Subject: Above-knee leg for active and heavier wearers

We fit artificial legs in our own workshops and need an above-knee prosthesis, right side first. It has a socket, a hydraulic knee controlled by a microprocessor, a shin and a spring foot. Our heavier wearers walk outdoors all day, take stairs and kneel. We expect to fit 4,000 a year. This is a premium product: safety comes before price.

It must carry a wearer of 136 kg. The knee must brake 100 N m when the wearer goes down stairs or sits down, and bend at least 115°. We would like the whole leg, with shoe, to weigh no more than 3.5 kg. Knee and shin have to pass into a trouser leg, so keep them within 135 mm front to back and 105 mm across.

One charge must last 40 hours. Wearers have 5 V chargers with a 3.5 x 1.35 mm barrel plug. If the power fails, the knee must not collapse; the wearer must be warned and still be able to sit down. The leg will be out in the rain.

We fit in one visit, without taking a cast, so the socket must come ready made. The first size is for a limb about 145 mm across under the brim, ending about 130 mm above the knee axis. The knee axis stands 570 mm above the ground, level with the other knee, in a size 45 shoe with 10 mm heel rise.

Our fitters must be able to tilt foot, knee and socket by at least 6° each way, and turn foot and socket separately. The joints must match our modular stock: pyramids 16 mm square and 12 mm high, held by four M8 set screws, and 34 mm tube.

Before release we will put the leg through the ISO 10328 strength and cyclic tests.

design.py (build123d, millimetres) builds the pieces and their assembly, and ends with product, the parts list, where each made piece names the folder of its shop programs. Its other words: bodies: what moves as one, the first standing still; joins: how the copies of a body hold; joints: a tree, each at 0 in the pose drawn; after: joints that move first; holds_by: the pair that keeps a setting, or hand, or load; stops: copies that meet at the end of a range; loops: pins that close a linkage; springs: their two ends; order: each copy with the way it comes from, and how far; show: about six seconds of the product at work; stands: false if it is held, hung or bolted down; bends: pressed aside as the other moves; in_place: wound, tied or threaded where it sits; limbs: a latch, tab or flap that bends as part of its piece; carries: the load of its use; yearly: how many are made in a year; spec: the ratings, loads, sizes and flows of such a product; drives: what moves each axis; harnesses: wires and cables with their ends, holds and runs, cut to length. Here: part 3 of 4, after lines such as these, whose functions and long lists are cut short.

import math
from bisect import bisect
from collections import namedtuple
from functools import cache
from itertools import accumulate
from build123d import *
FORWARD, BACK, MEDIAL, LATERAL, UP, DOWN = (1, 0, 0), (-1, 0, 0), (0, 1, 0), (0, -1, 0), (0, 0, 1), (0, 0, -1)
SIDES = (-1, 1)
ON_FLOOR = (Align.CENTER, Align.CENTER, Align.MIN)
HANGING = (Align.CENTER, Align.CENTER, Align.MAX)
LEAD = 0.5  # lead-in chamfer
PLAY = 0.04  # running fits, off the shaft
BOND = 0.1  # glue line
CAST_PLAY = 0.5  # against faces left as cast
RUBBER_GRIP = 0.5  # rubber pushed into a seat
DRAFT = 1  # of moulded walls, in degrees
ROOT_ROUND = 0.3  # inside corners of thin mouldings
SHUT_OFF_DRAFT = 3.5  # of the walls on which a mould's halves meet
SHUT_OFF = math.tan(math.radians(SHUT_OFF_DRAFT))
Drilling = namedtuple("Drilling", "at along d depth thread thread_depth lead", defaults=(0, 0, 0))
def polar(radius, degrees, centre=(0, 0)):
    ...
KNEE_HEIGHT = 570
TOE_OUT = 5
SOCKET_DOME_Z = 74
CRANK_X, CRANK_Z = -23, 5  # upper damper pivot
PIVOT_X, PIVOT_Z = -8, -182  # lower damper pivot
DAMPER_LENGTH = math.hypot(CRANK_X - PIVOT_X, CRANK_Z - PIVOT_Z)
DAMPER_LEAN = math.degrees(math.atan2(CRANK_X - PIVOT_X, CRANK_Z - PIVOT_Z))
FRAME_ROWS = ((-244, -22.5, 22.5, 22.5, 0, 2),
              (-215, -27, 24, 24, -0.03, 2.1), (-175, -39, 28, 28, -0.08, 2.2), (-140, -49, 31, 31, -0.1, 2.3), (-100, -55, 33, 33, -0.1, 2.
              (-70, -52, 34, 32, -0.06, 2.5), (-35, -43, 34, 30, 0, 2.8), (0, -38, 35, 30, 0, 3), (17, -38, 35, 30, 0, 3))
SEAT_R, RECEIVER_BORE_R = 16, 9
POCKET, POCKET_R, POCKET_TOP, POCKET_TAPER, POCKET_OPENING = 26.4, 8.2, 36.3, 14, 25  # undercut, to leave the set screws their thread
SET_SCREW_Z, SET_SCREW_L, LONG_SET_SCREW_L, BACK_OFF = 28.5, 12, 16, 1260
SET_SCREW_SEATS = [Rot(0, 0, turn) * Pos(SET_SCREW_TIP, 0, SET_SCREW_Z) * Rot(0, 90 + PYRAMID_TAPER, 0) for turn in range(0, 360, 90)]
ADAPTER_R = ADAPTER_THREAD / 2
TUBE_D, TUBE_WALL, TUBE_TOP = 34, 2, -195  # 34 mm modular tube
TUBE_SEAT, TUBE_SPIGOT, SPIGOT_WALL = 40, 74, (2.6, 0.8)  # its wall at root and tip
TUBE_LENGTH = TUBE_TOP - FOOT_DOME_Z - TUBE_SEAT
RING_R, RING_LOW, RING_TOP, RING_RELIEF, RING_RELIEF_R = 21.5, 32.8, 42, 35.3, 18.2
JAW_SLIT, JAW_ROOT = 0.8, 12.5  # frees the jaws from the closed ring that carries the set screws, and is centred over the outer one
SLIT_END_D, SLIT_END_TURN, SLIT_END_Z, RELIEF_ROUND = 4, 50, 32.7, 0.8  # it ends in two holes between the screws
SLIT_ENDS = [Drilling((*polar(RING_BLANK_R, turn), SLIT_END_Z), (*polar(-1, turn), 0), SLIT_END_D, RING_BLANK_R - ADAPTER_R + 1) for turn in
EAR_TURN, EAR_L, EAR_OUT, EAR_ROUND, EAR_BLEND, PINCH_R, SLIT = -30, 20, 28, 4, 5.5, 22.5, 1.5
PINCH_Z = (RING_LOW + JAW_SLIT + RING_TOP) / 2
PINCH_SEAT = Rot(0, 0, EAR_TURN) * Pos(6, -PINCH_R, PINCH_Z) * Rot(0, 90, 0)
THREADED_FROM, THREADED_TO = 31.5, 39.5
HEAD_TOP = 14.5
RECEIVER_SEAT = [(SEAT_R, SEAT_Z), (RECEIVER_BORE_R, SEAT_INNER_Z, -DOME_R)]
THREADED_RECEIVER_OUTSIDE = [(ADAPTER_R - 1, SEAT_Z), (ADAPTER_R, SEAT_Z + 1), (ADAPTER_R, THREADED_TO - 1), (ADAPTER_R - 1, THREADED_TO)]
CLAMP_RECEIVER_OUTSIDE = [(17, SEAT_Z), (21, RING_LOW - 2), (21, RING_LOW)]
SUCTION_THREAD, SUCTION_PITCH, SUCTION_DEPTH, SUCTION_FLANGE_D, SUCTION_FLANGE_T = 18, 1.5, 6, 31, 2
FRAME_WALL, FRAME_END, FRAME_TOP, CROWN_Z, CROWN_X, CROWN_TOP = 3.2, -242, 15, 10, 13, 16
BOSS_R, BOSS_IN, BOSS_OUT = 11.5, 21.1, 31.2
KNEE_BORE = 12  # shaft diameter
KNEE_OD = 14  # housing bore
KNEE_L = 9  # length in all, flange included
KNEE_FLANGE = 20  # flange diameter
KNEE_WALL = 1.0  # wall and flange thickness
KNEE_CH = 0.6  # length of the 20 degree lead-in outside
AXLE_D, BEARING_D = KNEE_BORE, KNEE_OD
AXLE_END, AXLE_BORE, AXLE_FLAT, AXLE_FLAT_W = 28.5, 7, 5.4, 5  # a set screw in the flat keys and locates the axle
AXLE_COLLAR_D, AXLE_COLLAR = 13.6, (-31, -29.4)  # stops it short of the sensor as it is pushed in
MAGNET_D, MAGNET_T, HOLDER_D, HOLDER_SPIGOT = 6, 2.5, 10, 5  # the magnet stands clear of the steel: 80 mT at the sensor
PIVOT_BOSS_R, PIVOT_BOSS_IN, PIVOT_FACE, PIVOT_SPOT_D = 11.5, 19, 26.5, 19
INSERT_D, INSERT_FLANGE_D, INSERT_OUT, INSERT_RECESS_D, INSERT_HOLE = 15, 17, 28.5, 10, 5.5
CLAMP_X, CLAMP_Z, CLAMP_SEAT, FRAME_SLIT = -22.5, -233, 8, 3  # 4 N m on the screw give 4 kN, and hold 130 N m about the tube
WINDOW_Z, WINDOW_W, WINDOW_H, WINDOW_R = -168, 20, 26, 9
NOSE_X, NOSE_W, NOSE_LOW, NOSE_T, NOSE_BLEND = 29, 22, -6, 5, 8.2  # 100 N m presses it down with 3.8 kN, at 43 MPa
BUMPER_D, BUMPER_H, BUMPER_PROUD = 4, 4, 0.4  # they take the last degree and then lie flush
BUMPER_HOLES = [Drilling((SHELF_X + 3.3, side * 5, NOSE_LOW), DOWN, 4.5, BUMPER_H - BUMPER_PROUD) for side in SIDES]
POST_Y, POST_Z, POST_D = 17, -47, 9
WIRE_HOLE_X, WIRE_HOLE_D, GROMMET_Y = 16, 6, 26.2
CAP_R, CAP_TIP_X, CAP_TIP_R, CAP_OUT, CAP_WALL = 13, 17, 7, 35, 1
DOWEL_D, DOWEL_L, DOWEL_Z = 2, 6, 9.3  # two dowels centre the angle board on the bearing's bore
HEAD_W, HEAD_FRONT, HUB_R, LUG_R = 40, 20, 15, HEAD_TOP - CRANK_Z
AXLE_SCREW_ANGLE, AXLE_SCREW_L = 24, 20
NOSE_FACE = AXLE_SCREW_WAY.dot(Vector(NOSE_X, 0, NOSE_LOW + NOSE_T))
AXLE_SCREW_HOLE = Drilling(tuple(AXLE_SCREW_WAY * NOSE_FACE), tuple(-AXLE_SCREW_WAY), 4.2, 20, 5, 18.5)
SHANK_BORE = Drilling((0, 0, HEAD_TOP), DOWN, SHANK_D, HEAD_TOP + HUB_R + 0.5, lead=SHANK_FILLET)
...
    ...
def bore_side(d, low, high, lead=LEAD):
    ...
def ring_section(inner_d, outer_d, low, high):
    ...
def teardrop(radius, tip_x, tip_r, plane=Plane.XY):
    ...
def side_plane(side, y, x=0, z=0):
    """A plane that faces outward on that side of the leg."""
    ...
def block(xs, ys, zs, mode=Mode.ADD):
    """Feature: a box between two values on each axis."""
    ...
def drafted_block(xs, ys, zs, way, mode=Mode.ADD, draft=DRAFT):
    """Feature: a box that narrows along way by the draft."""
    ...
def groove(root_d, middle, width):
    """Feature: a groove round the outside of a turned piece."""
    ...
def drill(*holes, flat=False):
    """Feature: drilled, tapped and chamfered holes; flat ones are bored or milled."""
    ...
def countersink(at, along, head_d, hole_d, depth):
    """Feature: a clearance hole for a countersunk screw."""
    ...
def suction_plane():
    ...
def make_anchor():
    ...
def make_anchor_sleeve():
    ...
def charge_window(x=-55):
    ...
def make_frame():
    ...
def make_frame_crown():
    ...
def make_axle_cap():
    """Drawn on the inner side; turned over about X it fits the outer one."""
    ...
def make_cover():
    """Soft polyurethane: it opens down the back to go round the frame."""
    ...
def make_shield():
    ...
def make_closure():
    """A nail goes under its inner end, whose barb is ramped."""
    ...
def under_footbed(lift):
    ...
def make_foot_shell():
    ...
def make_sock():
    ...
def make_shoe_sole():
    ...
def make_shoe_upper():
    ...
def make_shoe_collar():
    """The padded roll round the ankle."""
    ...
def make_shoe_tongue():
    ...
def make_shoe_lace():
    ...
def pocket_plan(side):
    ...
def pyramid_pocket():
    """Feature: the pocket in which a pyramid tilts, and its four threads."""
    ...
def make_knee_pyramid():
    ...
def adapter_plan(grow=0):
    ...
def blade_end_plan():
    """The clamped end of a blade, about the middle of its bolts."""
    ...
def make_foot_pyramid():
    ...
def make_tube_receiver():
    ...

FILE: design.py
def make_threaded_receiver():
    with BuildPart() as receiver:
        revolve(half_section(*RECEIVER_SEAT, (RECEIVER_BORE_R, THREADED_TO), *THREADED_RECEIVER_OUTSIDE[::-1]), Axis.Z)
        extrude(Pos(0, 0, POCKET_TOP) * pocket_plan(POCKET_OPENING), THREADED_TO, mode=Mode.SUBTRACT)
        pyramid_pocket()
    return receiver.part


def clamp_ring_plan():
    with BuildSketch() as plan:
        Circle(RING_R)
        Rectangle(EAR_L, EAR_OUT, align=(Align.CENTER, Align.MAX))
        fillet([v for v in plan.vertices() if abs(math.hypot(v.X, v.Y) - RING_R) < 0.01 and v.Y < -1], EAR_BLEND)
    return Rot(0, 0, EAR_TURN) * plan.sketch


def pinch_holes():
    mouth, way = tuple((PINCH_SEAT * Pos(0, 0, 8)).position), tuple(-Plane(PINCH_SEAT).z_dir)
    return Drilling(mouth, way, 7.4, 8), Drilling(mouth, way, 4.5, 14), Drilling(mouth, way, 3.3, 26, 4, 25.5)

def make_clamp_receiver():
    with BuildPart() as receiver:
        revolve(half_section(*RECEIVER_SEAT, (RECEIVER_BORE_R, RING_LOW), *CLAMP_RECEIVER_OUTSIDE[::-1]), Axis.Z)
        extrude(Pos(0, 0, RING_LOW) * clamp_ring_plan(), RING_TOP - RING_LOW)
        ear_face = receiver.faces().sort_by_distance((*polar(60, EAR_TURN - 90), PINCH_Z))[:5].sort_by(Axis((0, 0, 0), (*polar(1, EAR_TURN - 90), 0)))[-1]
        fillet(ear_face.edges().sort_by(SortBy.LENGTH)[-2:], EAR_ROUND)
        relief = ((RING_RELIEF_R - RELIEF_ROUND, RING_LOW), (RING_RELIEF_R, RING_LOW + RELIEF_ROUND, -RELIEF_ROUND), (RING_RELIEF_R, RING_RELIEF))
        revolve(half_section((0, RING_LOW), *relief, (ADAPTER_R, RING_RELIEF), (ADAPTER_R, RING_TOP), (0, RING_TOP)), Axis.Z, mode=Mode.SUBTRACT)
        pyramid_pocket()
        drill(*pinch_holes(), flat=True)
        drill(*SLIT_ENDS)
        with Locations(Rot(0, 0, EAR_TURN) * Pos(0, -JAW_ROOT - 15, RING_LOW)):
            Box(SLIT, 30, 20, align=ON_FLOOR, mode=Mode.SUBTRACT)
        with Locations((0, -JAW_ROOT - 15, RING_LOW)):
            Box(60, 30, JAW_SLIT, align=ON_FLOOR, mode=Mode.SUBTRACT)
    return receiver.part


def make_tube():
    with BuildPart() as tube:
        revolve(half_section(*shaft_side(TUBE_D, 0, TUBE_LENGTH), *bore_side(TUBE_D - 2 * TUBE_WALL, 0, TUBE_LENGTH, 0.3)), Axis.Z)
    return tube.part


# ---- Knee head
def head_profile():
    crank = (CRANK_X, CRANK_Z)
    with BuildSketch(Plane.XZ) as profile:
        with BuildLine():
            lug = CenterArc(crank, LUG_R, 90, CHIN_ANGLE - 90)
            hub = CenterArc((0, 0), HUB_R, CHIN_ANGLE, 270 - CHIN_ANGLE)
            Line(lug @ 1, hub @ 0)
            nose = CenterArc((HEAD_FRONT - HUB_R, 0), HUB_R, 270, 90)
            Line(hub @ 1, nose @ 0)
            Polyline(nose @ 1, (HEAD_FRONT, HEAD_TOP), lug @ 0)
        make_face()
    return profile.sketch


def nose_profile():
    """The head's profile with the nose that ends extension."""
    tip = NOSE_LOW + NOSE_T
    with BuildSketch(Plane.XZ) as profile:
        add(Plane.XZ.to_local_coords(head_profile()))
        add(outline(((0, NOSE_LOW), (NOSE_X, NOSE_LOW), (NOSE_X, tip), (NOSE_X - (HEAD_TOP - tip) * math.tan(math.radians(AXLE_SCREW_ANGLE)), HEAD_TOP), (0, HEAD_TOP))))
        fillet(profile.vertices().sort_by_distance((HEAD_FRONT, NOSE_LOW, 0))[0], NOSE_BLEND)
    return profile.sketch


def head_side_holes(side):
    mouth, inward = (CRANK_X, side * HEAD_W / 2, CRANK_Z), (0, -side, 0)
    return (Drilling((0, side * HEAD_W / 2, 0), inward, AXLE_D, HEAD_W / 2, lead=LEAD), Drilling(mouth, inward, PIN_CAP_D, PIN_CAP_T, lead=0.3),
            Drilling((CRANK_X, side * (HEAD_W / 2 - PIN_CAP_T), CRANK_Z), inward, BUSH_D, HEAD_W / 2, lead=0.3))


def make_knee_head():
    with BuildPart() as head:
        extrude(head_profile(), HEAD_W / 2, both=True)
        extrude(nose_profile(), NOSE_W / 2, both=True)
        block((-50, FORK_FLOOR), (-FORK_W / 2, FORK_W / 2), (-30, 30), Mode.SUBTRACT)
        drill(*head_side_holes(-1), *head_side_holes(1), SHANK_BORE, flat=True)
        drill(*SHELL_HOLES, *STOP_HOLES, AXLE_SCREW_HOLE)
    return head.part


def head_shell_room():
    """What the head, its nose and its fork take from the shell, and the coring under them."""
    inside = HEAD_W / 2 - SHELL_SKIN
    with BuildPart() as room:
        Cylinder(SHELL_R - SHELL_SKIN, HEAD_W, rotation=(90, 0, 90))
        drafted_block((SHELL_BACK + SHELL_RIB, HUB_R), (-inside, inside), (-SHELL_R, 0), DOWN, Mode.INTERSECT)
        drafted_block((-30, 30), (-SHELL_RIB / 2, SHELL_RIB / 2), (-SHELL_R, 0), UP, Mode.SUBTRACT)
        drafted_block((-30, FORK_FLOOR + SHELL_SKIN), (-FORK_W / 2 - SHELL_SKIN, FORK_W / 2 + SHELL_SKIN), (-SHELL_R, 0), UP, Mode.SUBTRACT)
        for side, hole in zip(SIDES, SHELL_HOLES):
            drafted_block(SHELL_PAD_X, (side * SHELL_PAD_Y, side * 30), (-SHELL_R, 0), UP, Mode.SUBTRACT)
            middle = Vector(hole.at) + CHIN_WAY * (SHELL_SEAT_R - HUB_R) / 2
            with BuildSketch(Plane((middle.X, middle.Y, 0))):  # the screw passes aslant through this slot
                SlotOverall(6.4, 4)
            extrude(amount=-SHELL_SEAT_R, taper=DRAFT)
        extrude(head_profile(), HEAD_W, both=True)
        add(across(((0, 0), (HEAD_FRONT, 0), polar(30, 90 - SHUT_OFF_DRAFT, (HEAD_FRONT, 0)), (0, 30)), width=2 * HEAD_W))
        drafted_block((0, 40), (-NOSE_W / 2 - 2.8, NOSE_W / 2 + 2.8), (NOSE_LOW - NOSE_BLEND / 2, 30), DOWN, draft=SHUT_OFF_DRAFT)
        drafted_block((-40, SHELL_BACK + 0.5), (-HEAD_W, HEAD_W), (-SHELL_R, 0), DOWN, draft=SHUT_OFF_DRAFT)
        drafted_block((-40, FORK_FLOOR + 1.2), (-FORK_W / 2 - 1.2, FORK_W / 2 + 1.2), (-SHELL_R, 0), DOWN, draft=SHUT_OFF_DRAFT)
    return room.part


def shell_counterbores():
    """Moulded from below, so a little oval."""
    with BuildPart() as counterbores:
        for hole in SHELL_HOLES:
            middle = Vector(hole.at) + CHIN_WAY * ((SHELL_SEAT_R + SHELL_R) / 2 - HUB_R)
            with BuildSketch(Plane((middle.X, middle.Y, -HUB_R))):
                SlotOverall(7.4, 6.3)
            extrude(amount=-SHELL_R, taper=-DRAFT)
        split(bisect_by=Plane(CHIN_WAY * SHELL_SEAT_R, z_dir=CHIN_WAY))
    return counterbores.part


def make_head_shell():
    with BuildPart() as shell:
        with BuildSketch(Plane.XZ):
            with BuildLine():
                belly = CenterArc((0, 0), SHELL_R, 190, 170 - DRAFT)
                brow = PolarLine(belly @ 1, HEAD_TOP - (belly @ 1).Y, 90 - DRAFT, length_mode=LengthMode.VERTICAL)
                Polyline(brow @ 1, (0, HEAD_TOP), belly @ 0)
            make_face()
        extrude(amount=HEAD_W, both=True)
        drafted_block((-30, 30), (-HEAD_W / 2, HEAD_W / 2), (-30, HEAD_TOP), DOWN, Mode.INTERSECT)
        fillet(shell.edges().filter_by(GeomType.LINE, reverse=True).sort_by(SortBy.LENGTH)[-2:], SHELL_ROUND)
        add([head_shell_room(), shell_counterbores()], mode=Mode.SUBTRACT)
    return shell.part


def stop_sector(outer_r):
    with BuildSketch(Plane.XZ) as sector:
        with BuildLine():
            inner, outer = (CenterArc((0, 0), radius, STOP_FROM, STOP_TO - STOP_FROM) for radius in (LUG_R, outer_r))
            Line(inner @ 0, outer @ 0)
            Line(inner @ 1, outer @ 1)
        make_face()
    return sector.sketch


def make_flexion_stop():
    """About the pin's axis."""
    with BuildPart() as stop:
        extrude(stop_sector(STOP_R), STOP_W, both=True)
        drafted_block((-15, 0), (-STOP_W / 2, STOP_W / 2), (-15, 15), BACK, Mode.INTERSECT)
        countersink((-STOP_R, 0, 0), FORWARD, 5.1, 2.7, 4)
    return stop.part


def axle_outside(stock=0):
    (end, shoulder), d = AXLE_COLLAR, AXLE_D - PLAY + 2 * stock
    return [*shaft_side(d, shoulder, AXLE_END, LEAD + stock)[:2], (d / 2, shoulder), (AXLE_COLLAR_D / 2, shoulder), (AXLE_COLLAR_D / 2, end)]


def make_axle():
    """The flat faces +X."""
    with BuildPart() as axle:
        revolve(half_section(*axle_outside(), (AXLE_BORE / 2, AXLE_COLLAR[0]), (AXLE_BORE / 2, AXLE_END)), Axis.Z)
        add(across(((AXLE_D, -AXLE_FLAT_W / 2), (AXLE_FLAT, -AXLE_FLAT_W / 2, LEAD), (AXLE_FLAT, AXLE_FLAT_W / 2, LEAD), (AXLE_D, AXLE_FLAT_W / 2))), mode=Mode.SUBTRACT)
    return axle.part


def holder_outside():
    spigot = (AXLE_BORE - BOND / 2) / 2
    return [(spigot - 0.3, -HOLDER_SPIGOT), (spigot, 0.3 - HOLDER_SPIGOT), (spigot, 0), (HOLDER_D / 2, 0), (HOLDER_D / 2, MAGNET_T)]


def make_magnet_holder():
    with BuildPart() as holder:
        revolve(half_section((0, -HOLDER_SPIGOT), *holder_outside(), (0, MAGNET_T)), Axis.Z)
        drill(Drilling((0, 0, MAGNET_T), DOWN, MAGNET_D + BOND, MAGNET_T), flat=True)
    return holder.part


def make_upper_pin():
    with BuildPart() as pin:
        revolve(half_section((0, UPPER_PIN_L / 2), *shaft_side(PIN_D - PLAY, -UPPER_PIN_L / 2, UPPER_PIN_L / 2), (0, -UPPER_PIN_L / 2)), Axis.Z)
    return pin.part


def make_pin_cap():
    with BuildPart() as cap:
        Cylinder((PIN_CAP_D + RUBBER_GRIP) / 2, PIN_CAP_T, align=ON_FLOOR)
    return cap.part


def make_lower_pin():
    with BuildPart() as pin:
        revolve(half_section((0, LOWER_PIN_END), *shaft_side(LOWER_PIN_D - PLAY, -LOWER_PIN_END, LOWER_PIN_END), (0, -LOWER_PIN_END)), Axis.Z)
        drill(*LOWER_PIN_HOLES)
    return pin.part


def make_pivot_insert():
    with BuildPart() as insert:
        revolve(half_section(*INSERT_OUTSIDE, *INSERT_RECESS, (INSERT_HOLE / 2, LOWER_PIN_END), *INSERT_BORE), Axis.Z)
    return insert.part


# ---- Damper
def block_plan():
    """The barrel and the valve block behind it."""
    back, front = BLOCK_FLAT
    touch = math.degrees(math.atan2(BLOCK_HALF, front) - math.acos(BARREL_D / 2 / math.hypot(front, BLOCK_HALF)))
    with BuildSketch() as plan:
        with BuildLine():
            nose = CenterArc((0, 0), BARREL_D / 2, -touch, 2 * touch)
            FilletPolyline(nose @ 1, (front, BLOCK_HALF), (back, BLOCK_HALF), (BLOCK_BACK, BLOCK_BACK_HALF), (BLOCK_BACK, -BLOCK_BACK_HALF),
                           (back, -BLOCK_HALF), (front, -BLOCK_HALF), nose @ 0, radius=2)
        make_face()
    return plan.sketch


def reservoir_plan(grow=0):
    """The barrel below the block, with the rib that holds the return gallery."""
    waist = (VALVE_X + RIB_BLEND * math.tan(math.radians(RIB_FLARE / 2)), RIB_W / 2)
    flank = ((RIB_BACK, RIB_W / 2, 0.5), (*waist, RIB_BLEND), polar(BARREL_D / 2, RIB_FLARE, waist))
    with BuildSketch() as plan:
        Circle(BARREL_D / 2)
        add(outline(both_sides(flank)))
        fillet([v for v in plan.vertices() if abs(math.hypot(v.X, v.Y) - BARREL_D / 2) < 0.01 and v.X < 0], RIB_BLEND)
        if grow:
            offset(amount=grow)
    return plan.sketch


def barrel_bores():
    """Working bore, gland bore and reservoir, each from its mouth."""
    mouth, low = BARREL_TOP - END_DRILL_L, BARREL_LOW + END_DRILL_L
    return (Drilling((0, 0, GLAND_BORE_LOW), DOWN, BORE_D, GLAND_BORE_LOW - CHAMBER_FLOOR), Drilling((0, 0, mouth), DOWN, GLAND_BORE_D, mouth - GLAND_BORE_LOW),
            Drilling((0, 0, low), UP, BORE_D, RESERVOIR_TOP - low))


def barrel_threads():
    return [Drilling((0, 0, z), way, END_THREAD - END_PITCH, END_DRILL_L, END_THREAD, END_TAP_L) for z, way in ((BARREL_TOP, DOWN), (BARREL_LOW, UP))]


def make_cylinder():
    with BuildPart() as cylinder:
        extrude(Pos(0, 0, BLOCK_LOW) * block_plan(), BLOCK_TOP - BLOCK_LOW)
        extrude(Pos(0, 0, RIB_LOW) * reservoir_plan(), BLOCK_LOW - RIB_LOW)
        for low, high in ((BARREL_LOW, RIB_LOW), (BLOCK_TOP, BARREL_TOP)):
            with Locations((0, 0, low)):
                Cylinder(BARREL_D / 2, high - low, rotation=(0, 0, 180), align=ON_FLOOR)
        add(across(FACET), mode=Mode.SUBTRACT)
        drill(*barrel_threads(), *barrel_bores(), *COLLAR_BORES, FLOOR_HOLE, *LINK_SEATS, PORT_SPOT, flat=True)
        for side in SIDES:
            with BuildSketch(side_plane(side, LINK_FLOOR, LINK_X, METER_Z)):
                SlotCenterToCenter(RETURN_X - VALVE_X, METER_D)
            extrude(amount=BLOCK_HALF, mode=Mode.SUBTRACT)
        for bores, flare, angle in ((barrel_bores(), RING_LEAD, RING_LEAD_ANGLE), (VALVE_BORES, SPOOL_LEAD, SPOOL_LEAD_ANGLE)):
            for bore in bores:
                with Locations(Plane(bore.at, z_dir=bore.along)):
                    Cone(bore.d / 2 + flare, bore.d / 2 - 1, (flare + 1) / math.tan(math.radians(angle)), align=ON_FLOOR, mode=Mode.SUBTRACT)
        drill(*VALVE_BORES, *RISERS, *GALLERIES, *PORTS, *METER_PORTS, *PLUG_HOLES, *CHECK_SEATS, *PLATE_HOLES, *HOME_HOLES)
    return cylinder.part


def gland_hexagon():
    with BuildSketch() as hexagon:
        RegularPolygon(GLAND_FLATS / 2, 6, major_radius=False)
    return hexagon.sketch


def make_gland():
    with BuildPart() as gland:
        revolve(half_section(*GLAND_SPIGOT, *GLAND_NOSE[::-1], *GLAND_GUIDE_BORE, *GLAND_SEAL_BORE[::-1]), Axis.Z)
        groove(GLAND_GROOVE_D, GLAND_RING_Z, RING_GROOVE_W)
        groove(END_THREAD - 2 * RELIEF_DEPTH, BARREL_TOP - RELIEF_W / 2, RELIEF_W)
        with BuildSketch(Plane.XY.offset(GLAND_FLANGE_TOP)):
            Circle(BARREL_D)
            add(gland_hexagon(), mode=Mode.SUBTRACT)
        extrude(amount=10, mode=Mode.SUBTRACT)
    return gland.part


def make_seal_keeper():
    with BuildPart() as keeper:
        revolve(half_section(*KEEPER_OUTSIDE, (ROD_WAY_D / 2, 0), (ROD_WAY_D / 2, KEEPER_T)), Axis.Z)
    return keeper.part


def make_piston():
    with BuildPart() as piston:
        revolve(half_section(*PISTON_OUTSIDE, (ROD_THREAD / 2, PISTON_OUTSIDE[-1][1]), (ROD_THREAD / 2, PISTON_TOP)), Axis.Z)
        groove(RING_GROOVE_D, PISTON_RING_Z, RING_GROOVE_W)
    return piston.part


def rod_end(shoulder, length):
    """A threaded end of the rod; length runs away from its shoulder."""
    way = math.copysign(1, length)
    return [(ROD_THREAD / 2 - 0.7, shoulder + length), (ROD_THREAD / 2, shoulder + length - 0.7 * way), (ROD_THREAD / 2, shoulder),
            ((ROD_D - PLAY) / 2 - 0.2, shoulder), ((ROD_D - PLAY) / 2, shoulder - 0.6 * way)]


def make_rod():
    with BuildPart() as rod:
        revolve(half_section((0, ROD_TOP + ROD_UPPER_L), *rod_end(ROD_TOP, ROD_UPPER_L), *rod_end(PISTON_TOP, -ROD_LOWER_L)[::-1], (0, PISTON_TOP - ROD_LOWER_L)), Axis.Z)
        for middle in (ROD_TOP + RELIEF_W / 2, PISTON_TOP - RELIEF_W / 2):
            groove(ROD_THREAD - 2 * RELIEF_DEPTH, middle, RELIEF_W)
    return rod.part


def eye_profile():
    corner = (EYE_SHANK_W / 2, -EYE_SHANK)
    touch = math.degrees(math.atan2(corner[1], corner[0]) + math.acos(EYE_R / math.hypot(*corner)))
    with BuildSketch(Plane.XZ) as profile:
        with BuildLine():
            eye = CenterArc((0, 0), EYE_R, touch, 180 - 2 * touch)
            Polyline(eye @ 1, (-corner[0], corner[1]), corner, eye @ 0)
        make_face()
    return profile.sketch


def make_rod_eye():
    with BuildPart() as eye:
        extrude(eye_profile(), EYE_W / 2, both=True)
        drill(*(Drilling((0, side * EYE_W / 2, 0), (0, -side, 0), PIN_D, EYE_W / 2, lead=0.3) for side in SIDES), flat=True)
        drill(*EYE_HOLES)
    return eye.part


def make_divider():
    with BuildPart() as divider:
        revolve(half_section((0, DIVIDER_TOP), *DIVIDER_OUTSIDE, (0, DIVIDER_LOW)), Axis.Z)
        groove(RING_GROOVE_D, DIVIDER_RING_Z, RING_GROOVE_W)
        drill(DIVIDER_POCKET, flat=True)
    return divider.part


def make_safety_valve():
    with BuildPart() as body:
        revolve(half_section((0, RESERVOIR_TOP), *SAFETY_OUTSIDE, (0, SAFETY_TOP)), Axis.Z)
        drill(SAFETY_BORE, SAFETY_INLET)
    return body.part


def make_ball_stop():
    with BuildPart() as stop:
        revolve(half_section((0, BALL_STOP_L), *BALL_STOP_OUTSIDE, (0, 0)), Axis.Z)
    return stop.part


def make_link_cap():
    with BuildPart() as cap:
        revolve(half_section((0, LINK_CAP_T), *LINK_CAP_OUTSIDE, (0, 0)), Axis.Z)
    return cap.part


def make_lock_ring():
    with BuildPart() as lock_ring:
        revolve(ring_section(END_THREAD, LOCK_RING_D, 0, LOCK_RING_T), Axis.Z)
        Box(LOCK_RING_FLATS, 2 * LOCK_RING_D, 3 * LOCK_RING_T, mode=Mode.INTERSECT)
    return lock_ring.part


def damper_foot_profile():
    """Eye and neck, blended into the flange."""
    with BuildSketch(Plane.XZ) as profile:
        Circle(FOOT_EYE_R)
        Rectangle(NECK_W, FOOT_FLANGE, align=(Align.CENTER, Align.MIN))
        with Locations((0, FOOT_FLANGE)):
            Rectangle(NECK_W + 2 * NECK_BLEND + 2, 1, align=(Align.CENTER, Align.MIN))
        fillet([v for v in profile.vertices() if abs(abs(v.X) - NECK_W / 2) < 0.01], NECK_BLEND)
    return profile.sketch


def make_damper_foot():
    with BuildPart() as foot:
        revolve(half_section((0, FOOT_SPIGOT[0][1]), *FOOT_SPIGOT, (0, FOOT_FLANGE)), Axis.Z)
        extrude(damper_foot_profile(), EYE_W / 2, both=True)
        drill(*(Drilling((0, side * EYE_W / 2, 0), (0, -side, 0), LOWER_BUSH_D, EYE_W / 2, lead=LEAD) for side in SIDES), FOOT_POCKET, flat=True)
        drill(*VENT_HOLES)
    return foot.part


def motor_plate_plan():
    with BuildSketch() as plan:
        add(block_plan())
        with Locations((BLOCK_FLAT[1] + 1, 0)):
            Rectangle(40, 50, align=(Align.MIN, Align.CENTER), mode=Mode.SUBTRACT)
        add(reservoir_plan(0.3), mode=Mode.SUBTRACT)
    return plan.sketch


def make_motor_plate():
    with BuildPart() as plate:
        extrude(motor_plate_plan(), PLATE_T)
        drill(*MOTOR_HOLES, *PLATE_CLEARANCES)
    return plate.part


def make_spool():
    """Its ports lie along Y."""
    with BuildPart() as spool:
        revolve(half_section((0, SPOOL_TOP), *SPOOL_OUTSIDE, (0, SPOOL_LOW)), Axis.Z)
        groove(SPOOL_GROOVE_D, SPOOL_GROOVE, SPOOL_GROOVE_W)
        drill(SPOOL_BORE, SPOOL_PORTS, SPOOL_BLEED)
        with Locations(Pos(0, 0, SPOOL_LOW) * Rot(0, 0, HOME_TURN)):
            block((-5, 5), (-DRIVE_SLOT / 2, DRIVE_SLOT / 2), (0, DRIVE_DEPTH), Mode.SUBTRACT)
            block((HOME_FLAT, 5), (-5, 5), (0, SPOOL_COLLAR_TOP - SPOOL_LOW), Mode.SUBTRACT)
    return spool.part


def make_bumper():
    with BuildPart() as bumper:
        Cylinder(BUMPER_D / 2, BUMPER_H, align=ON_FLOOR)
    return bumper.part

def coil(spring):
    with BuildPart() as tube:
        revolve(ring_section(spring.outer - 2 * spring.wire, spring.outer, 0, spring.fitted), Axis.Z)
    return tube.part


def make_extension_spring():
    return coil(EXTENSION_SPRING)


def make_reservoir_spring():
    return coil(RESERVOIR_SPRING)


def make_check_spring():
    return coil(CHECK_SPRING)


def make_safety_spring():
    return coil(SAFETY_SPRING)


# ---- Electronics
def make_main_board():
    with BuildPart() as board:
        with BuildSketch():
            RectangleRounded(BOARD_W, BOARD_L, BOARD_R)
            with Locations(BOARD_SCREWS):
                Circle(BOARD_HOLE / 2, mode=Mode.SUBTRACT)
        extrude(amount=BOARD_T)
    return board.part


def make_angle_board():
    with BuildPart() as board:
        extrude(teardrop(SENSOR_R, CAP_TIP_X, SENSOR_TIP_R), SENSOR_T)
        with GridLocations(0, 2 * DOWEL_Z, 1, 2):
            Hole(SENSOR_HOLE / 2)
    return board.part


def lid_rim():
    """The lid's side walls, bulkheads and posts."""
    with BuildSketch() as rim:
        with Locations([(math.copysign(BOARD_W / 2, x), y) for x, y in BOARD_SCREWS]):
            SlotCenterToCenter(BOARD_W - 2 * BOARD_SCREWS[-1][0], 2 * LID_POST_R)
        with GridLocations(BOARD_W, 0, 2, 1):
            Rectangle(2 * LID_WALL, BOARD_L)
        with GridLocations(0, 2 * CUP_FLOOR - LID_WALL, 1, 2):
            Rectangle(BOARD_W, LID_WALL)
        RectangleRounded(BOARD_W, BOARD_L, BOARD_R, mode=Mode.INTERSECT)
    return rim.sketch


def make_gasket():
    with BuildPart() as gasket:
        extrude(lid_rim(), GASKET_T)
        with Locations(BOARD_SCREWS):
            Hole(BOARD_HOLE / 2)
    return gasket.part


def make_board_lid():
    with BuildPart() as lid:
        extrude(lid_rim(), LID_POST_H)
        with Locations((0, 0, LID_H)):
            Box(BOARD_W - LID_WALL, BOARD_L, LID_ROOF, align=HANGING)
            with GridLocations(0, 2 * CUP_FLOOR - LID_WALL, 1, 2):  # the bulkheads end at the roof
                Box(BOARD_W - 2 * LID_WALL, LID_WALL, LID_H, align=ON_FLOOR, mode=Mode.SUBTRACT)
        roof = lid.edges().filter_by(Plane.XY).filter_by_position(Axis.Z, LID_H - LID_ROOF - BOND, LID_H + BOND)
        fillet(roof.filter_by_position(Axis.Y, 1 - BOARD_L / 2, BOARD_L / 2 - 1), ROOT_ROUND)
        with Locations(BOARD_SCREWS):
            Hole(LID_PILOT / 2)
        with Locations(BEEPER):
            Hole(SOUND_HOLE / 2)
    return lid.part


def make_potting():
    sides = (LID_WALL - BOARD_W / 2, BOARD_W / 2 - LID_WALL)
    with BuildPart() as potting:
        block(sides, (CUP_FLOOR, BOARD_L / 2), (0, LID_H + GASKET_T - GASKET_SQUEEZE - LID_ROOF))
        block(sides, (PLUG_Y - SOCKET_REACH, PLUG_Y + SOCKET_REACH), (0, SOCKET_H), Mode.SUBTRACT)
    return potting.part


def make_carrier():
    tab = LEDGE_X - TAB_T
    with BuildPart() as carrier:
        with BuildSketch(BOARD_PLANE):
            RectangleRounded(BOARD_W, BOARD_L, BOARD_R)
            with Locations((0, CARRIER_NECK)):
                RectangleRounded(CARRIER_NECK_W, BOARD_L, BOARD_R)
        extrude(amount=-CARRIER_T)
        for room, depth, mode in ((5.4, RESERVE_T + 1.6, Mode.ADD), (2.8, RESERVE_T + 0.5, Mode.SUBTRACT)):
            with BuildSketch(BOARD_PLANE), Locations((0, RESERVE_Y + RESERVE_TABS / 2)):
                RectangleRounded(RESERVE_W + room, RESERVE_L + RESERVE_TABS + room, room / 2)
            extrude(amount=-depth, taper=BOARD_LEAN + DRAFT, mode=mode)
        for side in SIDES:
            arm = (*((y, ARM_Z[0]) for y in ARM_Y), (POST_Y + 3.5, -60, 2), (POST_Y + 3.5, POST_Z + 4, 3.5), (POST_Y - 4, POST_Z + 4, 3.5), (POST_Y - 4, -54), (ARM_Y[0], ARM_Z[1]))
            extrude(outline([(side * y, *rest) for y, *rest in arm], Plane.YZ.offset(tab)), TAB_T, dir=FORWARD)
            link = outline([(side * ARM_Y[j], ARM_Z[k]) for j, k in ((0, 0), (1, 0), (1, 1), (0, 1))], Plane.YZ.offset(LEDGE_X))
            extrude(link, ARM_STEP, dir=(1, -side * SHUT_OFF, -SHUT_OFF))
            drill(Drilling((tab, side * POST_Y, POST_Z), FORWARD, 3.4, TAB_T + 1), flat=True)
        add(skin(FRAME_ROWS, FRAME_WALL + CAST_PLAY), mode=Mode.INTERSECT)
        for x, y in BOARD_SCREWS:
            countersink(tuple(BOARD_PLANE.from_local_coords((x, y, -CARRIER_T))), tuple(BOARD_PLANE.z_dir), 3.8, BOARD_HOLE, CARRIER_T)
    return carrier.part


def cell_room(grow=0):
    with BuildSketch() as room:
        RectangleRounded(CELL_W + 1 + 2 * grow, CELL_ROOM_T + 2 * grow, 1.8 + grow)
    return room.sketch


def make_cell_cradle():
    """A closed sleeve, bonded to the frame's wall, with a drain in its floor."""
    floor, length = Pos(CELL_X, CRADLE_Y + CELL_ROOM_T / 2, CELL_Z - CELL_L / 2), CELL_L + BUNG_T
    with BuildPart() as cradle:
        with BuildSketch(Plane(floor * Pos(0, CELL_ROOM_T / 2, -CRADLE_WALL))):
            RectangleRounded(CELL_W + 1 + 2 * CRADLE_WALL, 2 * (CELL_ROOM_T + CRADLE_WALL), 2.5)
        extrude(amount=length + CRADLE_WALL)
        add(skin(FRAME_ROWS, FRAME_WALL + BOND), mode=Mode.INTERSECT)
        extrude(floor * cell_room(), length, mode=Mode.SUBTRACT)
        drill(Drilling(tuple(floor.position), DOWN, 3, 2 * CRADLE_WALL))
    return cradle.part


def make_cell_bung():
    with BuildPart() as bung:
        extrude(cell_room(RUBBER_GRIP / 2), BUNG_T)
        with BuildSketch(Plane((CELL_LEAD_X, -CELL_ROOM_T / 2, 0))):  # the leads lie in this notch
            SlotCenterToCenter(CELL_ROOM_T + 1, 2, rotation=90)
        extrude(amount=BUNG_T, mode=Mode.SUBTRACT)
    return bung.part


def make_cell_pad():
    with BuildPart() as pad:
        with BuildSketch():
            RectangleRounded(CELL_W - 3, CELL_L - 2, 2)
        extrude(amount=CELL_PAD_T)
    return pad.part


def charge_recess():
    """The room for flap, nail and plug."""
    with BuildPart() as recess:
        with BuildSketch(CHARGE_FACE.offset(-FLAP_T)):
            RectangleRounded(FLAP_W - RUBBER_GRIP, FLAP_L - RUBBER_GRIP, FLAP_R)
        extrude(amount=2 * FLAP_T, taper=-CHARGE_LEAN - DRAFT)
        with BuildSketch(CHARGE_FACE.offset(-FLAP_T - 0.8)), Locations((0, -FLAP_L / 2 - 1.5)):
            Rectangle(5, 5)
        extrude(amount=2 * FLAP_T, taper=-CHARGE_LEAN - DRAFT)
        with BuildSketch(Plane((CHARGE_X, 0, CHARGE_Z), z_dir=BACK)):
            Circle(CHARGE_D / 2 + 1.3)
        extrude(amount=10, taper=-DRAFT)
    return recess.part


def make_charge_housing():
    back, front = CHARGE_X - 10.5, CHARGE_X + CHARGE_PANEL
    with BuildPart() as housing:
        extrude(charge_window(back), front - back, taper=DRAFT)
        split(bisect_by=CHARGE_FACE, keep=Keep.BOTTOM)
        fillet(housing.faces().sort_by(Axis.X)[0].edges(), 1)
        add(charge_recess(), mode=Mode.SUBTRACT)
        drafted_block((CHARGE_X - 3, front), (-20, 20), (WINDOW_Z + 6, WINDOW_Z + 20), BACK, Mode.SUBTRACT)  # clears the valve motors
        with BuildSketch(Plane.YZ.offset(front)):
            with Locations((0, CHARGE_Z)):
                Circle(CHARGE_D / 2 + 0.2)
            with Locations([(side * CORING_Y, CORING_Z) for side in SIDES]):
                Circle(CORING_D / 2)
        extrude(amount=-2 * CHARGE_PANEL, taper=DRAFT, mode=Mode.SUBTRACT)
    return housing.part


def make_charge_flap():
    with BuildPart() as flap:
        with BuildSketch():
            RectangleRounded(FLAP_W + RUBBER_GRIP, FLAP_L, FLAP_R)
        extrude(amount=FLAP_T)
    return flap.part


# ---- Foot
def blade_profile(depth, thickness, stock=0):
    ankle, top_x, toe_x = (ANKLE_X, ANKLE_Z), ANKLE_X + BLADE_TOP_FLAT, INSTEP_CENTRE[0] + BLADE_TOE_FLAT
    with BuildSketch(Plane.XZ) as profile:
        with BuildLine():
            ends = []
            for below in (depth, depth + thickness):
                bend = CenterArc(ankle, ANKLE_R + below, 90, ANKLE_BEND)
                instep = CenterArc(INSTEP_CENTRE, INSTEP_R + below, 90 + ANKLE_BEND, 180 - ANKLE_BEND)
                Line(bend @ 1, instep @ 0)
                ends.append((Line(bend @ 0, (top_x, (bend @ 0).Y)) @ 1, Line(instep @ 1, (toe_x, (instep @ 1).Y)) @ 1))
            for inner, outer in zip(*ends):
                Line(inner, outer)
        make_face()
        if stock:
            offset(amount=stock)
    return profile.sketch


def on_instep(depth, thickness, angle):
    """A point of an upper blade's middle line."""
    return Plane.XZ.from_local_coords(polar(INSTEP_R + depth + thickness / 2, angle, INSTEP_CENTRE))


def beside_blade(depth, thickness, taper, stock=0):
    """The room on both sides of an upper blade where it narrows."""
    wide, narrow = (on_instep(depth, thickness, angle) for angle in taper)
    chord = Plane(wide, x_dir=narrow - wide, z_dir=(narrow - wide).cross(Vector(MEDIAL)))
    waste = ((0, BLADE_W / 2), ((narrow - wide).length, BLADE_TOE_W / 2), (250, BLADE_TOE_W / 2), (250, BLADE_W), (0, BLADE_W))
    return [across([(x, side * (y + stock)) for x, y in waste], plane=chord, width=140) for side in SIDES]


def blade(depth, thickness, taper):
    """An upper blade."""
    with BuildPart() as leaf:
        extrude(blade_profile(depth, thickness), BLADE_W / 2, both=True)
        add(beside_blade(depth, thickness, taper), mode=Mode.SUBTRACT)
        for end, radius in ((-1, BLADE_CORNER), (0, BLADE_TOE_CORNER)):
            fillet(leaf.edges().filter_by(Axis.Z).group_by(Axis.Z)[end].group_by(Axis.X)[-1], radius)
        drill(*blade_holes(depth, thickness), flat=True)
    return leaf.part


def blade_holes(depth, thickness):
    return [*(Drilling((ANKLE_CLAMP_X + x, y, BLADE_SEAT + depth + thickness), DOWN, ANKLE_BOLT_HOLE, thickness + 1) for x, y in ANKLE_BOLTS),
            *(Drilling((x, 0, SOLE_BLADE_TOP + BLADE_STACK - depth), DOWN, TOE_BOLT_HOLE, thickness + 1) for x in TOE_BOLTS)]


def make_inner_blade():
    return blade(*INNER_LEAF)


def make_outer_blade():
    return blade(*OUTER_LEAF)


def ankle_plate(thickness):
    with BuildPart() as plate:
        extrude(blade_end_plan(), thickness)
        with Locations(ANKLE_BOLTS):
            Hole(ANKLE_BOLT_HOLE / 2)
    return plate.part


def make_blade_spacer():
    return ankle_plate(BLADE_GAP)


def make_ankle_pad():
    return ankle_plate(FOOT_PLATE_LOW - BLADE_TOP)


def make_toe_spacer():
    with BuildPart() as spacer:
        with BuildSketch():
            RectangleRounded(BLADE_TOE_FLAT, BLADE_TOE_W, BLADE_TOE_CORNER)
        extrude(amount=BLADE_GAP)
        with GridLocations(TOE_BOLT_PITCH, 0, 2, 1):
            Hole(TOE_BOLT_HOLE / 2)
    return spacer.part


def sole_blade_plan():
    return outline(both_sides(SOLE_BLADE_EDGE))


def under_sole_ridge():
    """The buttress stands on the ridge's crest."""
    heel, (_, crest), *ahead = SOLE_BLADE_RIDGE
    back = WEDGE_BACK + BUTTRESS_LEAN - BUTTRESS_T
    buttress = ((back, crest, BUTTRESS_ROOT), (back + BUTTRESS_LEAN, BUTTRESS_TOP, 1.5), (WEDGE_BACK, BUTTRESS_TOP, 1.5), (WEDGE_BACK + BUTTRESS_LEAN, crest, BUTTRESS_ROOT))
    return outline((heel, *buttress, *ahead, (ahead[-1][0], 0), (heel[0], 0)))


def sole_blade_forging():
    with BuildPart() as plate:
        extrude(sole_blade_plan(), 60)
        add(under_footbed(SHELL_WALL + SOLE_PLATE_T), mode=Mode.INTERSECT)
        add(under_footbed(SHELL_WALL), mode=Mode.SUBTRACT)
        fillet(plate.faces().filter_by(lambda face: abs(face.normal_at().Z) < 0.1).edges().filter_by(Axis.Z, reverse=True), SOLE_PLATE_EDGE)
    with BuildPart() as forging:
        with BuildSketch(Plane(((KEEL_BACK + KEEL_FRONT) / 2, 0, BALL_BED + SHELL_WALL))):
            SlotOverall(KEEL_FRONT - KEEL_BACK, KEEL_W)
        extrude(amount=40, taper=KEEL_DRAFT)
        add(under_footbed(SHELL_WALL + 1), mode=Mode.SUBTRACT)
        add(plate.part)
        fillet(forging.edges(Select.NEW), KEEL_ROOT)
        extrude(Plane.XZ * under_sole_ridge(), SOLE_BLADE_W, both=True, mode=Mode.INTERSECT)
    return forging.part


def make_sole_blade():
    with BuildPart() as sole:
        add(sole_blade_forging())
        drill(*SOLE_BLADE_HOLES, flat=True)
    return sole.part


def wedge_profile():
    heel = (WEDGE_BACK, BUTTRESS_TOP - 2)
    with BuildSketch() as profile:
        top = polar(60, 90 - WEDGE_LEAN, heel)
        add(outline(((WEDGE_BACK, 20), (WEDGE_FRONT, 20), (WEDGE_FRONT, top[1]), top, heel)))
        add(under_sole_ridge(), mode=Mode.SUBTRACT)
        with Locations(INSTEP_CENTRE):
            Circle(INSTEP_R + BLADE_STACK, mode=Mode.SUBTRACT)
    return profile.sketch


def make_heel_wedge():
    with BuildPart() as wedge:
        extrude(wedge_profile(), WEDGE_W)
    return wedge.part


def trim_room(grow):
    """The band round the adapter's front that the trim cap fills."""
    with BuildPart() as band:
        add(across(((TRIM_X + grow, TRIM_LOW + grow, TRIM_ROUND - grow), (40, TRIM_LOW + grow), (40, ADAPTER_TOP), (TRIM_X + grow, ADAPTER_TOP))))
        extrude(adapter_plan(grow - TRIM_T), 250, mode=Mode.SUBTRACT)
    return band.part


def make_foot_adapter():
    slot = (-BLADE_SLOT / 2, BLADE_SLOT / 2)
    with BuildPart() as adapter:
        extrude(Pos(0, 0, ADAPTER_LOW) * adapter_plan(), ADAPTER_TOP - ADAPTER_LOW)
        add([across(ADAPTER_RAKE), across(ADAPTER_CHIN)], mode=Mode.SUBTRACT)
        add(trim_room(0), mode=Mode.SUBTRACT)
        block((-30, 30), slot, (BLADE_SEAT, ADAPTER_TOP), Mode.SUBTRACT)
        with BuildSketch(Plane((ANKLE_X, 0, BLADE_SEAT))):
            RectangleRounded(30, BLADE_SLOT, RELIEF_CORNER, align=(Align.MAX, Align.CENTER))
        extrude(amount=-BLADE_RELIEF, mode=Mode.SUBTRACT)
        block((CHEEK_FRONT, 30), (-30, 30), (BLADE_SEAT, ADAPTER_TOP), Mode.SUBTRACT)
        extrude(outline(ADAPTER_POCKET, Plane.XY.offset(ADAPTER_LOW)), ANKLE_BOLT_SEAT - ADAPTER_LOW, dir=UP, mode=Mode.SUBTRACT)
        drill(*ADAPTER_HOLES, flat=True)
    return adapter.part


def make_trim_cap():
    half, inside = ADAPTER_W / 2, ADAPTER_W / 2 - TRIM_T + 2 * BOND
    with BuildPart() as cap:
        extrude(adapter_plan(), 250)
        add(trim_room(BOND), mode=Mode.INTERSECT)
        drafted_block((TRIM_X, ADAPTER_FRONT + 1), (-half, half), (TRIM_LOW + BOND, ADAPTER_TOP), FORWARD, Mode.INTERSECT)
        bend = ADAPTER_FRONT - ADAPTER_ROUND
        add(across(both_sides(((TRIM_X, inside), polar(bend + 1 - TRIM_X, -DRAFT, (TRIM_X, inside)))), plane=Plane.XY, width=500), mode=Mode.SUBTRACT)
    return cap.part


# ---- Bought parts
def key_socket(size, top, depth):
    """Feature: a hexagon socket."""
    with BuildSketch(Plane.XY.offset(top)) as hexagon:
        RegularPolygon(size / 2, 6, major_radius=False)
    extrude(hexagon.sketch, -depth, mode=Mode.SUBTRACT)


def screw(d, length, head, key, depth):
    """A socket screw with the given half section of a head."""
    with BuildPart() as piece:
        revolve(half_section((0, -length), (0.4 * d, -length), (d / 2, 0.1 * d - length), *head, (0, head[-1][1])), Axis.Z)
        key_socket(key, head[-1][1], depth)
    return piece.part


def cap_screw(d, length):
    head_d, key = {3: (5.5, 2.5), 4: (7, 3), 5: (8.5, 4), 6: (10, 5)}[d]
    return screw(d, length, ((d / 2, 0), (head_d / 2, 0), (head_d / 2, 0.9 * d), (head_d / 2 - 0.1 * d, d)), key, 0.55 * d)


def button_screw(d, length):
    head_d, key = {3: (5.7, 2), 5: (9.5, 3), 6: (10.5, 4)}[d]
    return screw(d, length, ((d / 2, 0), (head_d / 2, 0), (head_d / 2, 0.08 * d), (0.42 * d, 0.55 * d, -d)), key, 0.35 * d)


def sunk_screw(d, length):
    head_d, key = {2: (3.8, 1.3), 2.5: (4.7, 1.5), 5: (11.2, 3)}[d]
    return screw(d, length, ((d / 2, (d - head_d) / 2), (head_d / 2, 0)), key, 0.4 * d)


def set_screw(d, length):
    return screw(d, length, ((d / 2, -0.05 * d), (0.45 * d, 0)), d / 2, 0.55 * d)


def make_screw_plug():
    return screw(PLUG_THREAD, PLUG_L, ((PLUG_THREAD / 2, 0), (PLUG_HEAD_D / 2, 0), (PLUG_HEAD_D / 2, PLUG_HEAD_T - LEAD), (PLUG_HEAD_D / 2 - LEAD, PLUG_HEAD_T)), 3, 2.2)


def make_lock_nut():
    with BuildPart() as nut:
        with BuildSketch():
            RegularPolygon(4, 6, major_radius=False)
        extrude(amount=4.7)
        Cylinder(3.75, 6.2, align=ON_FLOOR)
        chamfer(nut.edges().sort_by(Axis.Z)[-1], 0.55)
        Hole(2.5)
    return nut.part


def ring(inner_d, outer_d, height):
    with BuildPart() as piece:
        revolve(ring_section(inner_d, outer_d, 0, height), Axis.Z)
    return piece.part


def o_ring(bore, cord):
    with BuildPart() as piece:
        Torus((bore + cord) / 2, cord / 2)
    return piece.part


def make_dowel():
    with BuildPart() as pin:
        revolve(half_section((0, DOWEL_L), *shaft_side(DOWEL_D, 0, DOWEL_L, 0.2), (0, 0)), Axis.Z)
    return pin.part


def steel_ball(d):
    with BuildPart() as ball:
        Sphere(d / 2)
    return ball.part


def make_safety_screw():
    with BuildPart() as piece:
        Cylinder(SAFETY_BORE.thread / 2, SAFETY_SCREW_L, align=HANGING)
        key_socket(2.5, 0, SAFETY_SCREW_L)
    return piece.part


def wrapped_bush(bore, outside):
    with BuildPart() as bush:
        revolve(half_section(*shaft_side(outside, 0, BUSH_L, 0.3), *bore_side(bore, 0, BUSH_L, 0.2)), Axis.Z)
    return bush.part


def make_thrust_seat():
    with BuildPart() as seat:
        revolve(ring_section(MOTOR_SHAFT + 0.2, RACE_D, 0, RACE_T), Axis.Z)
        with Locations((0, 0, RACE_H / 2)):
            Torus((MOTOR_SHAFT + RACE_D) / 4, RACE_BALL / 2, mode=Mode.SUBTRACT)
    return seat.part


def make_thrust_race():
    with BuildPart() as race:
        revolve(ring_section(MOTOR_SHAFT, RACE_D - 0.2, RACE_H - RACE_T, RACE_H), Axis.Z)
        with Locations((0, 0, RACE_H / 2)), PolarLocations((MOTOR_SHAFT + RACE_D) / 4, RACE_BALLS):
            Sphere(RACE_BALL / 2)
    return race.part


def make_knee_bush():
    lead = KNEE_CH * math.tan(math.radians(20))
    with BuildPart() as bush:
        with Locations((0, 0, KNEE_WALL - KNEE_L)):
            Cylinder(KNEE_OD / 2, KNEE_L, align=(Align.CENTER, Align.CENTER, Align.MIN))
        chamfer(bush.edges().filter_by(GeomType.CIRCLE).sort_by(Axis.Z)[0], KNEE_CH, lead, reference=bush.faces().filter_by(GeomType.CYLINDER)[0])
        Cylinder(KNEE_FLANGE / 2, KNEE_WALL, align=(Align.CENTER, Align.CENTER, Align.MIN))
        Cylinder(KNEE_BORE / 2, 3 * KNEE_L, mode=Mode.SUBTRACT)
        fillet(bush.edges().filter_by(GeomType.CIRCLE).group_by(Axis.Z)[-1].sort_by(SortBy.RADIUS)[0], 0.9 * KNEE_WALL)  # the bend
        with Locations((0, -KNEE_FLANGE / 2, 0)):
            Box(0.1 + 0.008 * KNEE_OD, KNEE_FLANGE, 3 * KNEE_L, mode=Mode.SUBTRACT)  # the joint
    return bush.part


def make_rod_seal():
    inner, outer, lip = ROD_D / 2, ROD_SEAL_D / 2, 0.8 * ROD_SEAL_H
    with BuildPart() as seal:
        revolve(half_section((inner + 0.2, 0), (outer - 0.2, 0), (outer, lip), (outer - 0.4, ROD_SEAL_H), (outer - 0.9, ROD_SEAL_H), ((inner + outer) / 2, 2.2),
                             (inner + 0.9, ROD_SEAL_H), (inner + 0.4, ROD_SEAL_H), (inner - PLAY, lip)), Axis.Z)
    return seal.part


def make_wiper():
    with BuildPart() as wiper:
        revolve(half_section((ROD_D / 2 + 0.4, 0), (WIPER_D / 2 + 0.25, 0), (WIPER_D / 2 + 0.25, WIPER_H - 0.5), (ROD_D / 2 + 0.3, WIPER_H), (ROD_D / 2 - PLAY, WIPER_H)), Axis.Z)
    return wiper.part


def make_valve_motor():
    with BuildPart() as motor:
        Cylinder(MOTOR_D / 2, MOTOR_L, align=HANGING)
        Cylinder(MOTOR_NOSE / 2, MOTOR_NOSE_L, align=ON_FLOOR)
        for seam in (-11, -23):  # gearhead, motor, encoder
            groove(MOTOR_D - 0.4, seam, 0.4)
        drill(Drilling((0, 0, MOTOR_NOSE_L), DOWN, MOTOR_SHAFT + PLAY, MOTOR_NOSE_L + 4), flat=True)
    return motor.part


def make_motor_shaft():
    flats = SPOOL_LOW - MOTOR_FACE
    with BuildPart() as shaft:
        revolve(ring_section(0, MOTOR_SHAFT, -4, flats + DRIVE_DEPTH - 0.3), Axis.Z)
        for side in SIDES:
            block((-2, 2), (side * (DRIVE_SLOT - PLAY) / 2, side * 2), (flats - 0.2, 10), Mode.SUBTRACT)
    return shaft.part


def make_cell():
    with BuildPart() as cell:
        Box(CELL_W, CELL_L, CELL_T, align=ON_FLOOR)
        fillet(cell.edges().filter_by(Axis.Y), 1.5)
    return cell.part


def make_strain_bridge():
    with BuildPart() as bridge:
        Box(GAUGE_T, GAUGE_W, GAUGE_H, align=(Align.MIN, Align.CENTER, Align.CENTER))
    return bridge.part


def make_thermistor():
    with BuildPart() as thermistor:
        Box(THERMISTOR_W, THERMISTOR_T, THERMISTOR_L, align=(Align.CENTER, Align.MIN, Align.CENTER))
    return thermistor.part


def make_charge_socket():
    with BuildPart() as socket:
        Cylinder(CHARGE_D / 2, CHARGE_L, align=HANGING)
        Cylinder(CHARGE_D / 2 + 1, 1.5, align=ON_FLOOR)
        revolve(ring_section(1.3, 3.9, 1 - CHARGE_L, 2), Axis.Z, mode=Mode.SUBTRACT)  # for a 3.5 x 1.35 barrel plug
    return socket.part


def make_suction_valve():
    with BuildPart() as valve:
        Cylinder(SUCTION_THREAD / 2, SUCTION_DEPTH + 1, align=HANGING)
        Cylinder(12, 4, align=ON_FLOOR)
        fillet(valve.edges().sort_by(Axis.Z)[-1], 1.5)
        Cylinder(4, 6, align=ON_FLOOR)  # release button
    return valve.part


# ---- Places
KNEE = Pos(0, 0, KNEE_HEIGHT)
FOOT = Rot(0, 0, -TOE_OUT)
ANKLE = FOOT * Pos(0, 0, FOOT_DOME_HEIGHT)
SOCKET_DOME = KNEE * Pos(0, 0, SOCKET_DOME_Z) * Rot(180, 0, 0)
DAMPER = KNEE * Pos(PIVOT_X, 0, PIVOT_Z) * Rot(0, DAMPER_LEAN, 0)
EYE = DAMPER * Pos(0, 0, DAMPER_LENGTH)
BOARD = KNEE * BOARD_PLANE.location
LID = BOARD * Pos(0, 0, BOARD_T + GASKET_T - GASKET_SQUEEZE)
ANGLE_BOARD = KNEE * side_plane(1, CAP_WALL - CAP_OUT).location
TOE_GAUGE = KNEE * Pos(TOE_GAUGE_X, 0, TOE_GAUGE_Z) * Rot(0, 0, 180)
SUCTION = KNEE * suction_plane().location
FLAP = KNEE * CHARGE_FACE.offset(-FLAP_T).location
TO_BACK = Rot(0, -90, 0)
VALVES = [DAMPER * Pos(VALVE_X, side * VALVE_Y, 0) for side in SIDES]
SPOOL_TURNS = (Rot(0, 0, VALVE_TURN), Rot(0, 0, 180))  # standing: flexion valve on its bleed hole, extension valve open
SCREW_SEATS = [dome * seat for dome in (ANKLE, KNEE, SOCKET_DOME) for seat in SET_SCREW_SEATS]


def beside(side, y, x=0, z=0):
    return KNEE * side_plane(side, y, x, z).location


def in_hole(hole, depth=0):
    """At a hole's mouth or depth inside it, with z pointing out."""
    return Plane(Vector(hole.at) + Vector(hole.along) * depth, z_dir=-Vector(hole.along)).location


if __name__ == "__main__":
    bush, axle_cap, pin_cap, flexion_stop, pivot_insert = wrapped_bush(PIN_D, BUSH_D), make_axle_cap(), make_pin_cap(), make_flexion_stop(), make_pivot_insert()
    knee_bush, bumper, dowel, spool, valve_motor, motor_shaft = make_knee_bush(), make_bumper(), make_dowel(), make_spool(), make_valve_motor(), make_motor_shaft()
    screw_plug, ball, check_spring, lock_nut, pyramid_screw = make_screw_plug(), steel_ball(BALL_D), make_check_spring(), make_lock_nut(), set_screw(8, SET_SCREW_L)
    heel_wedge, thrust_seat, thrust_race, anchor, anchor_sleeve = make_heel_wedge(), make_thrust_seat(), make_thrust_race(), make_anchor(), make_anchor_sleeve()

    toe_bolts = [FOOT * Pos(x, 0, SOLE_BLADE_TOP) for x in TOE_BOLTS]
    assembly = Compound(children=[
        FOOT * make_sole_blade(),  # Sole blade-1
        FOOT * make_outer_blade(),  # Outer blade-1
        FOOT * make_inner_blade(),  # Inner blade-1
        FOOT * Pos(ANKLE_CLAMP_X, 0, BLADE_SEAT + INNER_BLADE_T) * make_blade_spacer(),  # Blade spacer-1
        FOOT * Pos(ANKLE_CLAMP_X, 0, BLADE_TOP) * make_ankle_pad(),  # Ankle pad-1
        FOOT * Pos(TOE_CLAMP_X, 0, SOLE_BLADE_TOP + OUTER_BLADE_T) * make_toe_spacer(),  # Toe spacer-1
        *[FOOT * Plane.XZ.offset(y).location * heel_wedge for y in (0, -WEDGE_W)],  # Heel wedge
        *[place * Pos(0, 0, -SOLE_BLADE_T) * Rot(180, 0, 0) * sunk_screw(5, 30) for place in toe_bolts],  # Toe bolt
        *[place * Pos(0, 0, BLADE_STACK) * ring(5.3, 10, 1) for place in toe_bolts],  # Toe washer
        *[place * Pos(0, 0, BLADE_STACK + 1) * lock_nut for place in toe_bolts],  # Toe nut
        FOOT * make_foot_adapter(),  # Foot adapter-1
        FOOT * make_trim_cap(),  # Trim cap-1
        ANKLE * make_foot_pyramid(),  # Foot pyramid-1
        *[FOOT * in_hole(hole) * cap_screw(6, 30) for hole in ADAPTER_HOLES],  # Ankle bolt
        FOOT * make_foot_shell(),  # Foot shell-1
        FOOT * make_sock(),  # Sock-1
        FOOT * make_shoe_upper(),  # Shoe upper-1
        FOOT * make_shoe_collar(),  # Shoe collar-1
        FOOT * make_shoe_tongue(),  # Shoe tongue-1
        FOOT * make_shoe_lace(),  # Shoe lace-1
        FOOT * make_shoe_sole(),  # Shoe sole-1
        ANKLE * make_tube_receiver(),  # Tube receiver-1
        ANKLE * Pos(0, 0, TUBE_SEAT) * make_tube(),  # Tube-1
        SCREW_SEATS[0] * Pos(0, 0, LONG_SET_SCREW_L) * set_screw(8, LONG_SET_SCREW_L),  # Long set screw-1
        *[seat * Pos(0, 0, SET_SCREW_L) * pyramid_screw for seat in SCREW_SEATS[1:]],  # Set screw
        KNEE * make_frame(),  # Frame-1
        KNEE * make_frame_crown(),  # Frame crown-1
        beside(1, CLAMP_SEAT, CLAMP_X, CLAMP_Z) * cap_screw(5, 20),  # Tube clamp screw-1
        *[beside(side, BOSS_IN) * Rot(180, 0, 90) * knee_bush for side in SIDES],  # Knee bush
        *[KNEE * in_hole(hole, hole.depth) * bumper for hole in BUMPER_HOLES],  # Bumper
        *[beside(-1, CAP_OUT - CAP_WALL - BOND - DOWEL_L, 0, side * DOWEL_Z) * dowel for side in SIDES],  # Sensor dowel
        *[KNEE * Rot(turn, 0, 0) * axle_cap for turn in (180, 0)],  # Axle cap
        *[beside(side, 0, PIVOT_X, PIVOT_Z) * pivot_insert for side in SIDES],  # Pivot insert
        beside(1, 0, PIVOT_X, PIVOT_Z) * make_lower_pin(),  # Lower pin-1
        *[beside(side, PIVOT_FACE, PIVOT_X, PIVOT_Z) * button_screw(5, 10) for side in SIDES],  # Pivot screw
        KNEE * make_carrier(),  # Carrier-1
        *[KNEE * in_hole(hole, -TAB_T) * button_screw(3, 6) for hole in POST_HOLES],  # Carrier screw
        BOARD * make_main_board(),  # Main board-1
        BOARD * Pos(0, 0, BOARD_T) * make_gasket(),  # Gasket-1
        *[BOARD * Pos(0, 0, BOARD_T) * Rot(0, 0, turn) * make_potting() for turn in (180, 0)],  # Potting
        LID * make_board_lid(),  # Board lid-1
        LID * Pos(*BEEPER, LID_H) * ring(0, 5, 0.2),  # Sound vent-1
        *[BOARD * Pos(x, y, -CARRIER_T) * Rot(180, 0, 0) * sunk_screw(2, 8) for x, y in BOARD_SCREWS],  # Lid screw
        ANGLE_BOARD * make_angle_board(),  # Angle board-1
        beside(-1, GROMMET_Y, WIRE_HOLE_X) * ring(2, WIRE_HOLE_D + 0.2, 4),  # Grommet-1
        KNEE * make_cell_cradle(),  # Cell cradle-1
        beside(1, CRADLE_Y, CELL_X, CELL_Z) * make_cell_pad(),  # Cell pad-1
        KNEE * Pos(CELL_X, CRADLE_Y + CELL_ROOM_T / 2, CELL_Z + CELL_L / 2) * make_cell_bung(),  # Cell bung-1
        beside(1, CELL_Y, CELL_X, CELL_Z) * make_cell(),  # Cell-1
        KNEE * make_charge_housing(),  # Charge housing-1
        KNEE * Pos(CHARGE_X, 0, CHARGE_Z) * TO_BACK * make_charge_socket(),  # Charge socket-1
        FLAP * make_charge_flap(),  # Charge flap-1
        KNEE * make_cover(),  # Cover-1
        KNEE * make_shield(),  # Shield-1
        KNEE * make_closure(),  # Closure-1
        KNEE * make_knee_head(),  # Knee head-1
        KNEE * make_knee_pyramid(),  # Knee pyramid-1
        KNEE * make_head_shell(),  # Head shell-1
        *[KNEE * in_hole(hole, HUB_R - SHELL_SEAT_R) * button_screw(3, 10) for hole in SHELL_HOLES],  # Shell screw
        *[KNEE * Pos(CRANK_X, side * STOP_Y, CRANK_Z) * flexion_stop for side in SIDES],  # Flexion stop
        *[KNEE * in_hole(hole, LUG_R - STOP_R + 0.2) * sunk_screw(2.5, 6) for hole in STOP_HOLES],  # Stop screw
        beside(-1, 0) * Rot(0, 0, AXLE_SCREW_ANGLE) * make_axle(),  # Axle-1
        KNEE * in_hole(AXLE_SCREW_HOLE, NOSE_FACE - AXLE_FLAT - AXLE_SCREW_L) * set_screw(5, AXLE_SCREW_L),  # Axle screw-1
        beside(-1, AXLE_END) * make_magnet_holder(),  # Magnet holder-1
        beside(-1, AXLE_END) * ring(0, MAGNET_D, MAGNET_T),  # Magnet-1
        *[beside(side, FORK_W / 2, CRANK_X, CRANK_Z) * bush for side in SIDES],  # Bush
        beside(1, -BUSH_L / 2, PIVOT_X, PIVOT_Z) * wrapped_bush(LOWER_PIN_D, LOWER_BUSH_D),  # Pivot bush-1
        DAMPER * Pos(0, 0, GUIDE_LOW) * bush,  # Bush-3
        *[beside(side, HEAD_W / 2 - PIN_CAP_T, CRANK_X, CRANK_Z) * pin_cap for side in SIDES],  # Pin cap
        beside(1, 0, CRANK_X, CRANK_Z) * make_upper_pin(),  # Upper pin-1
        EYE * make_rod_eye(),  # Rod eye-1
        EYE * TO_BACK * Pos(0, 0, (PIN_D - PLAY) / 2 + 5) * set_screw(4, 5),  # Eye screw-1
        DAMPER * make_rod(),  # Rod-1
        DAMPER * make_piston(),  # Piston-1
        DAMPER * make_cylinder(),  # Cylinder-1
        DAMPER * make_gland(),  # Gland-1
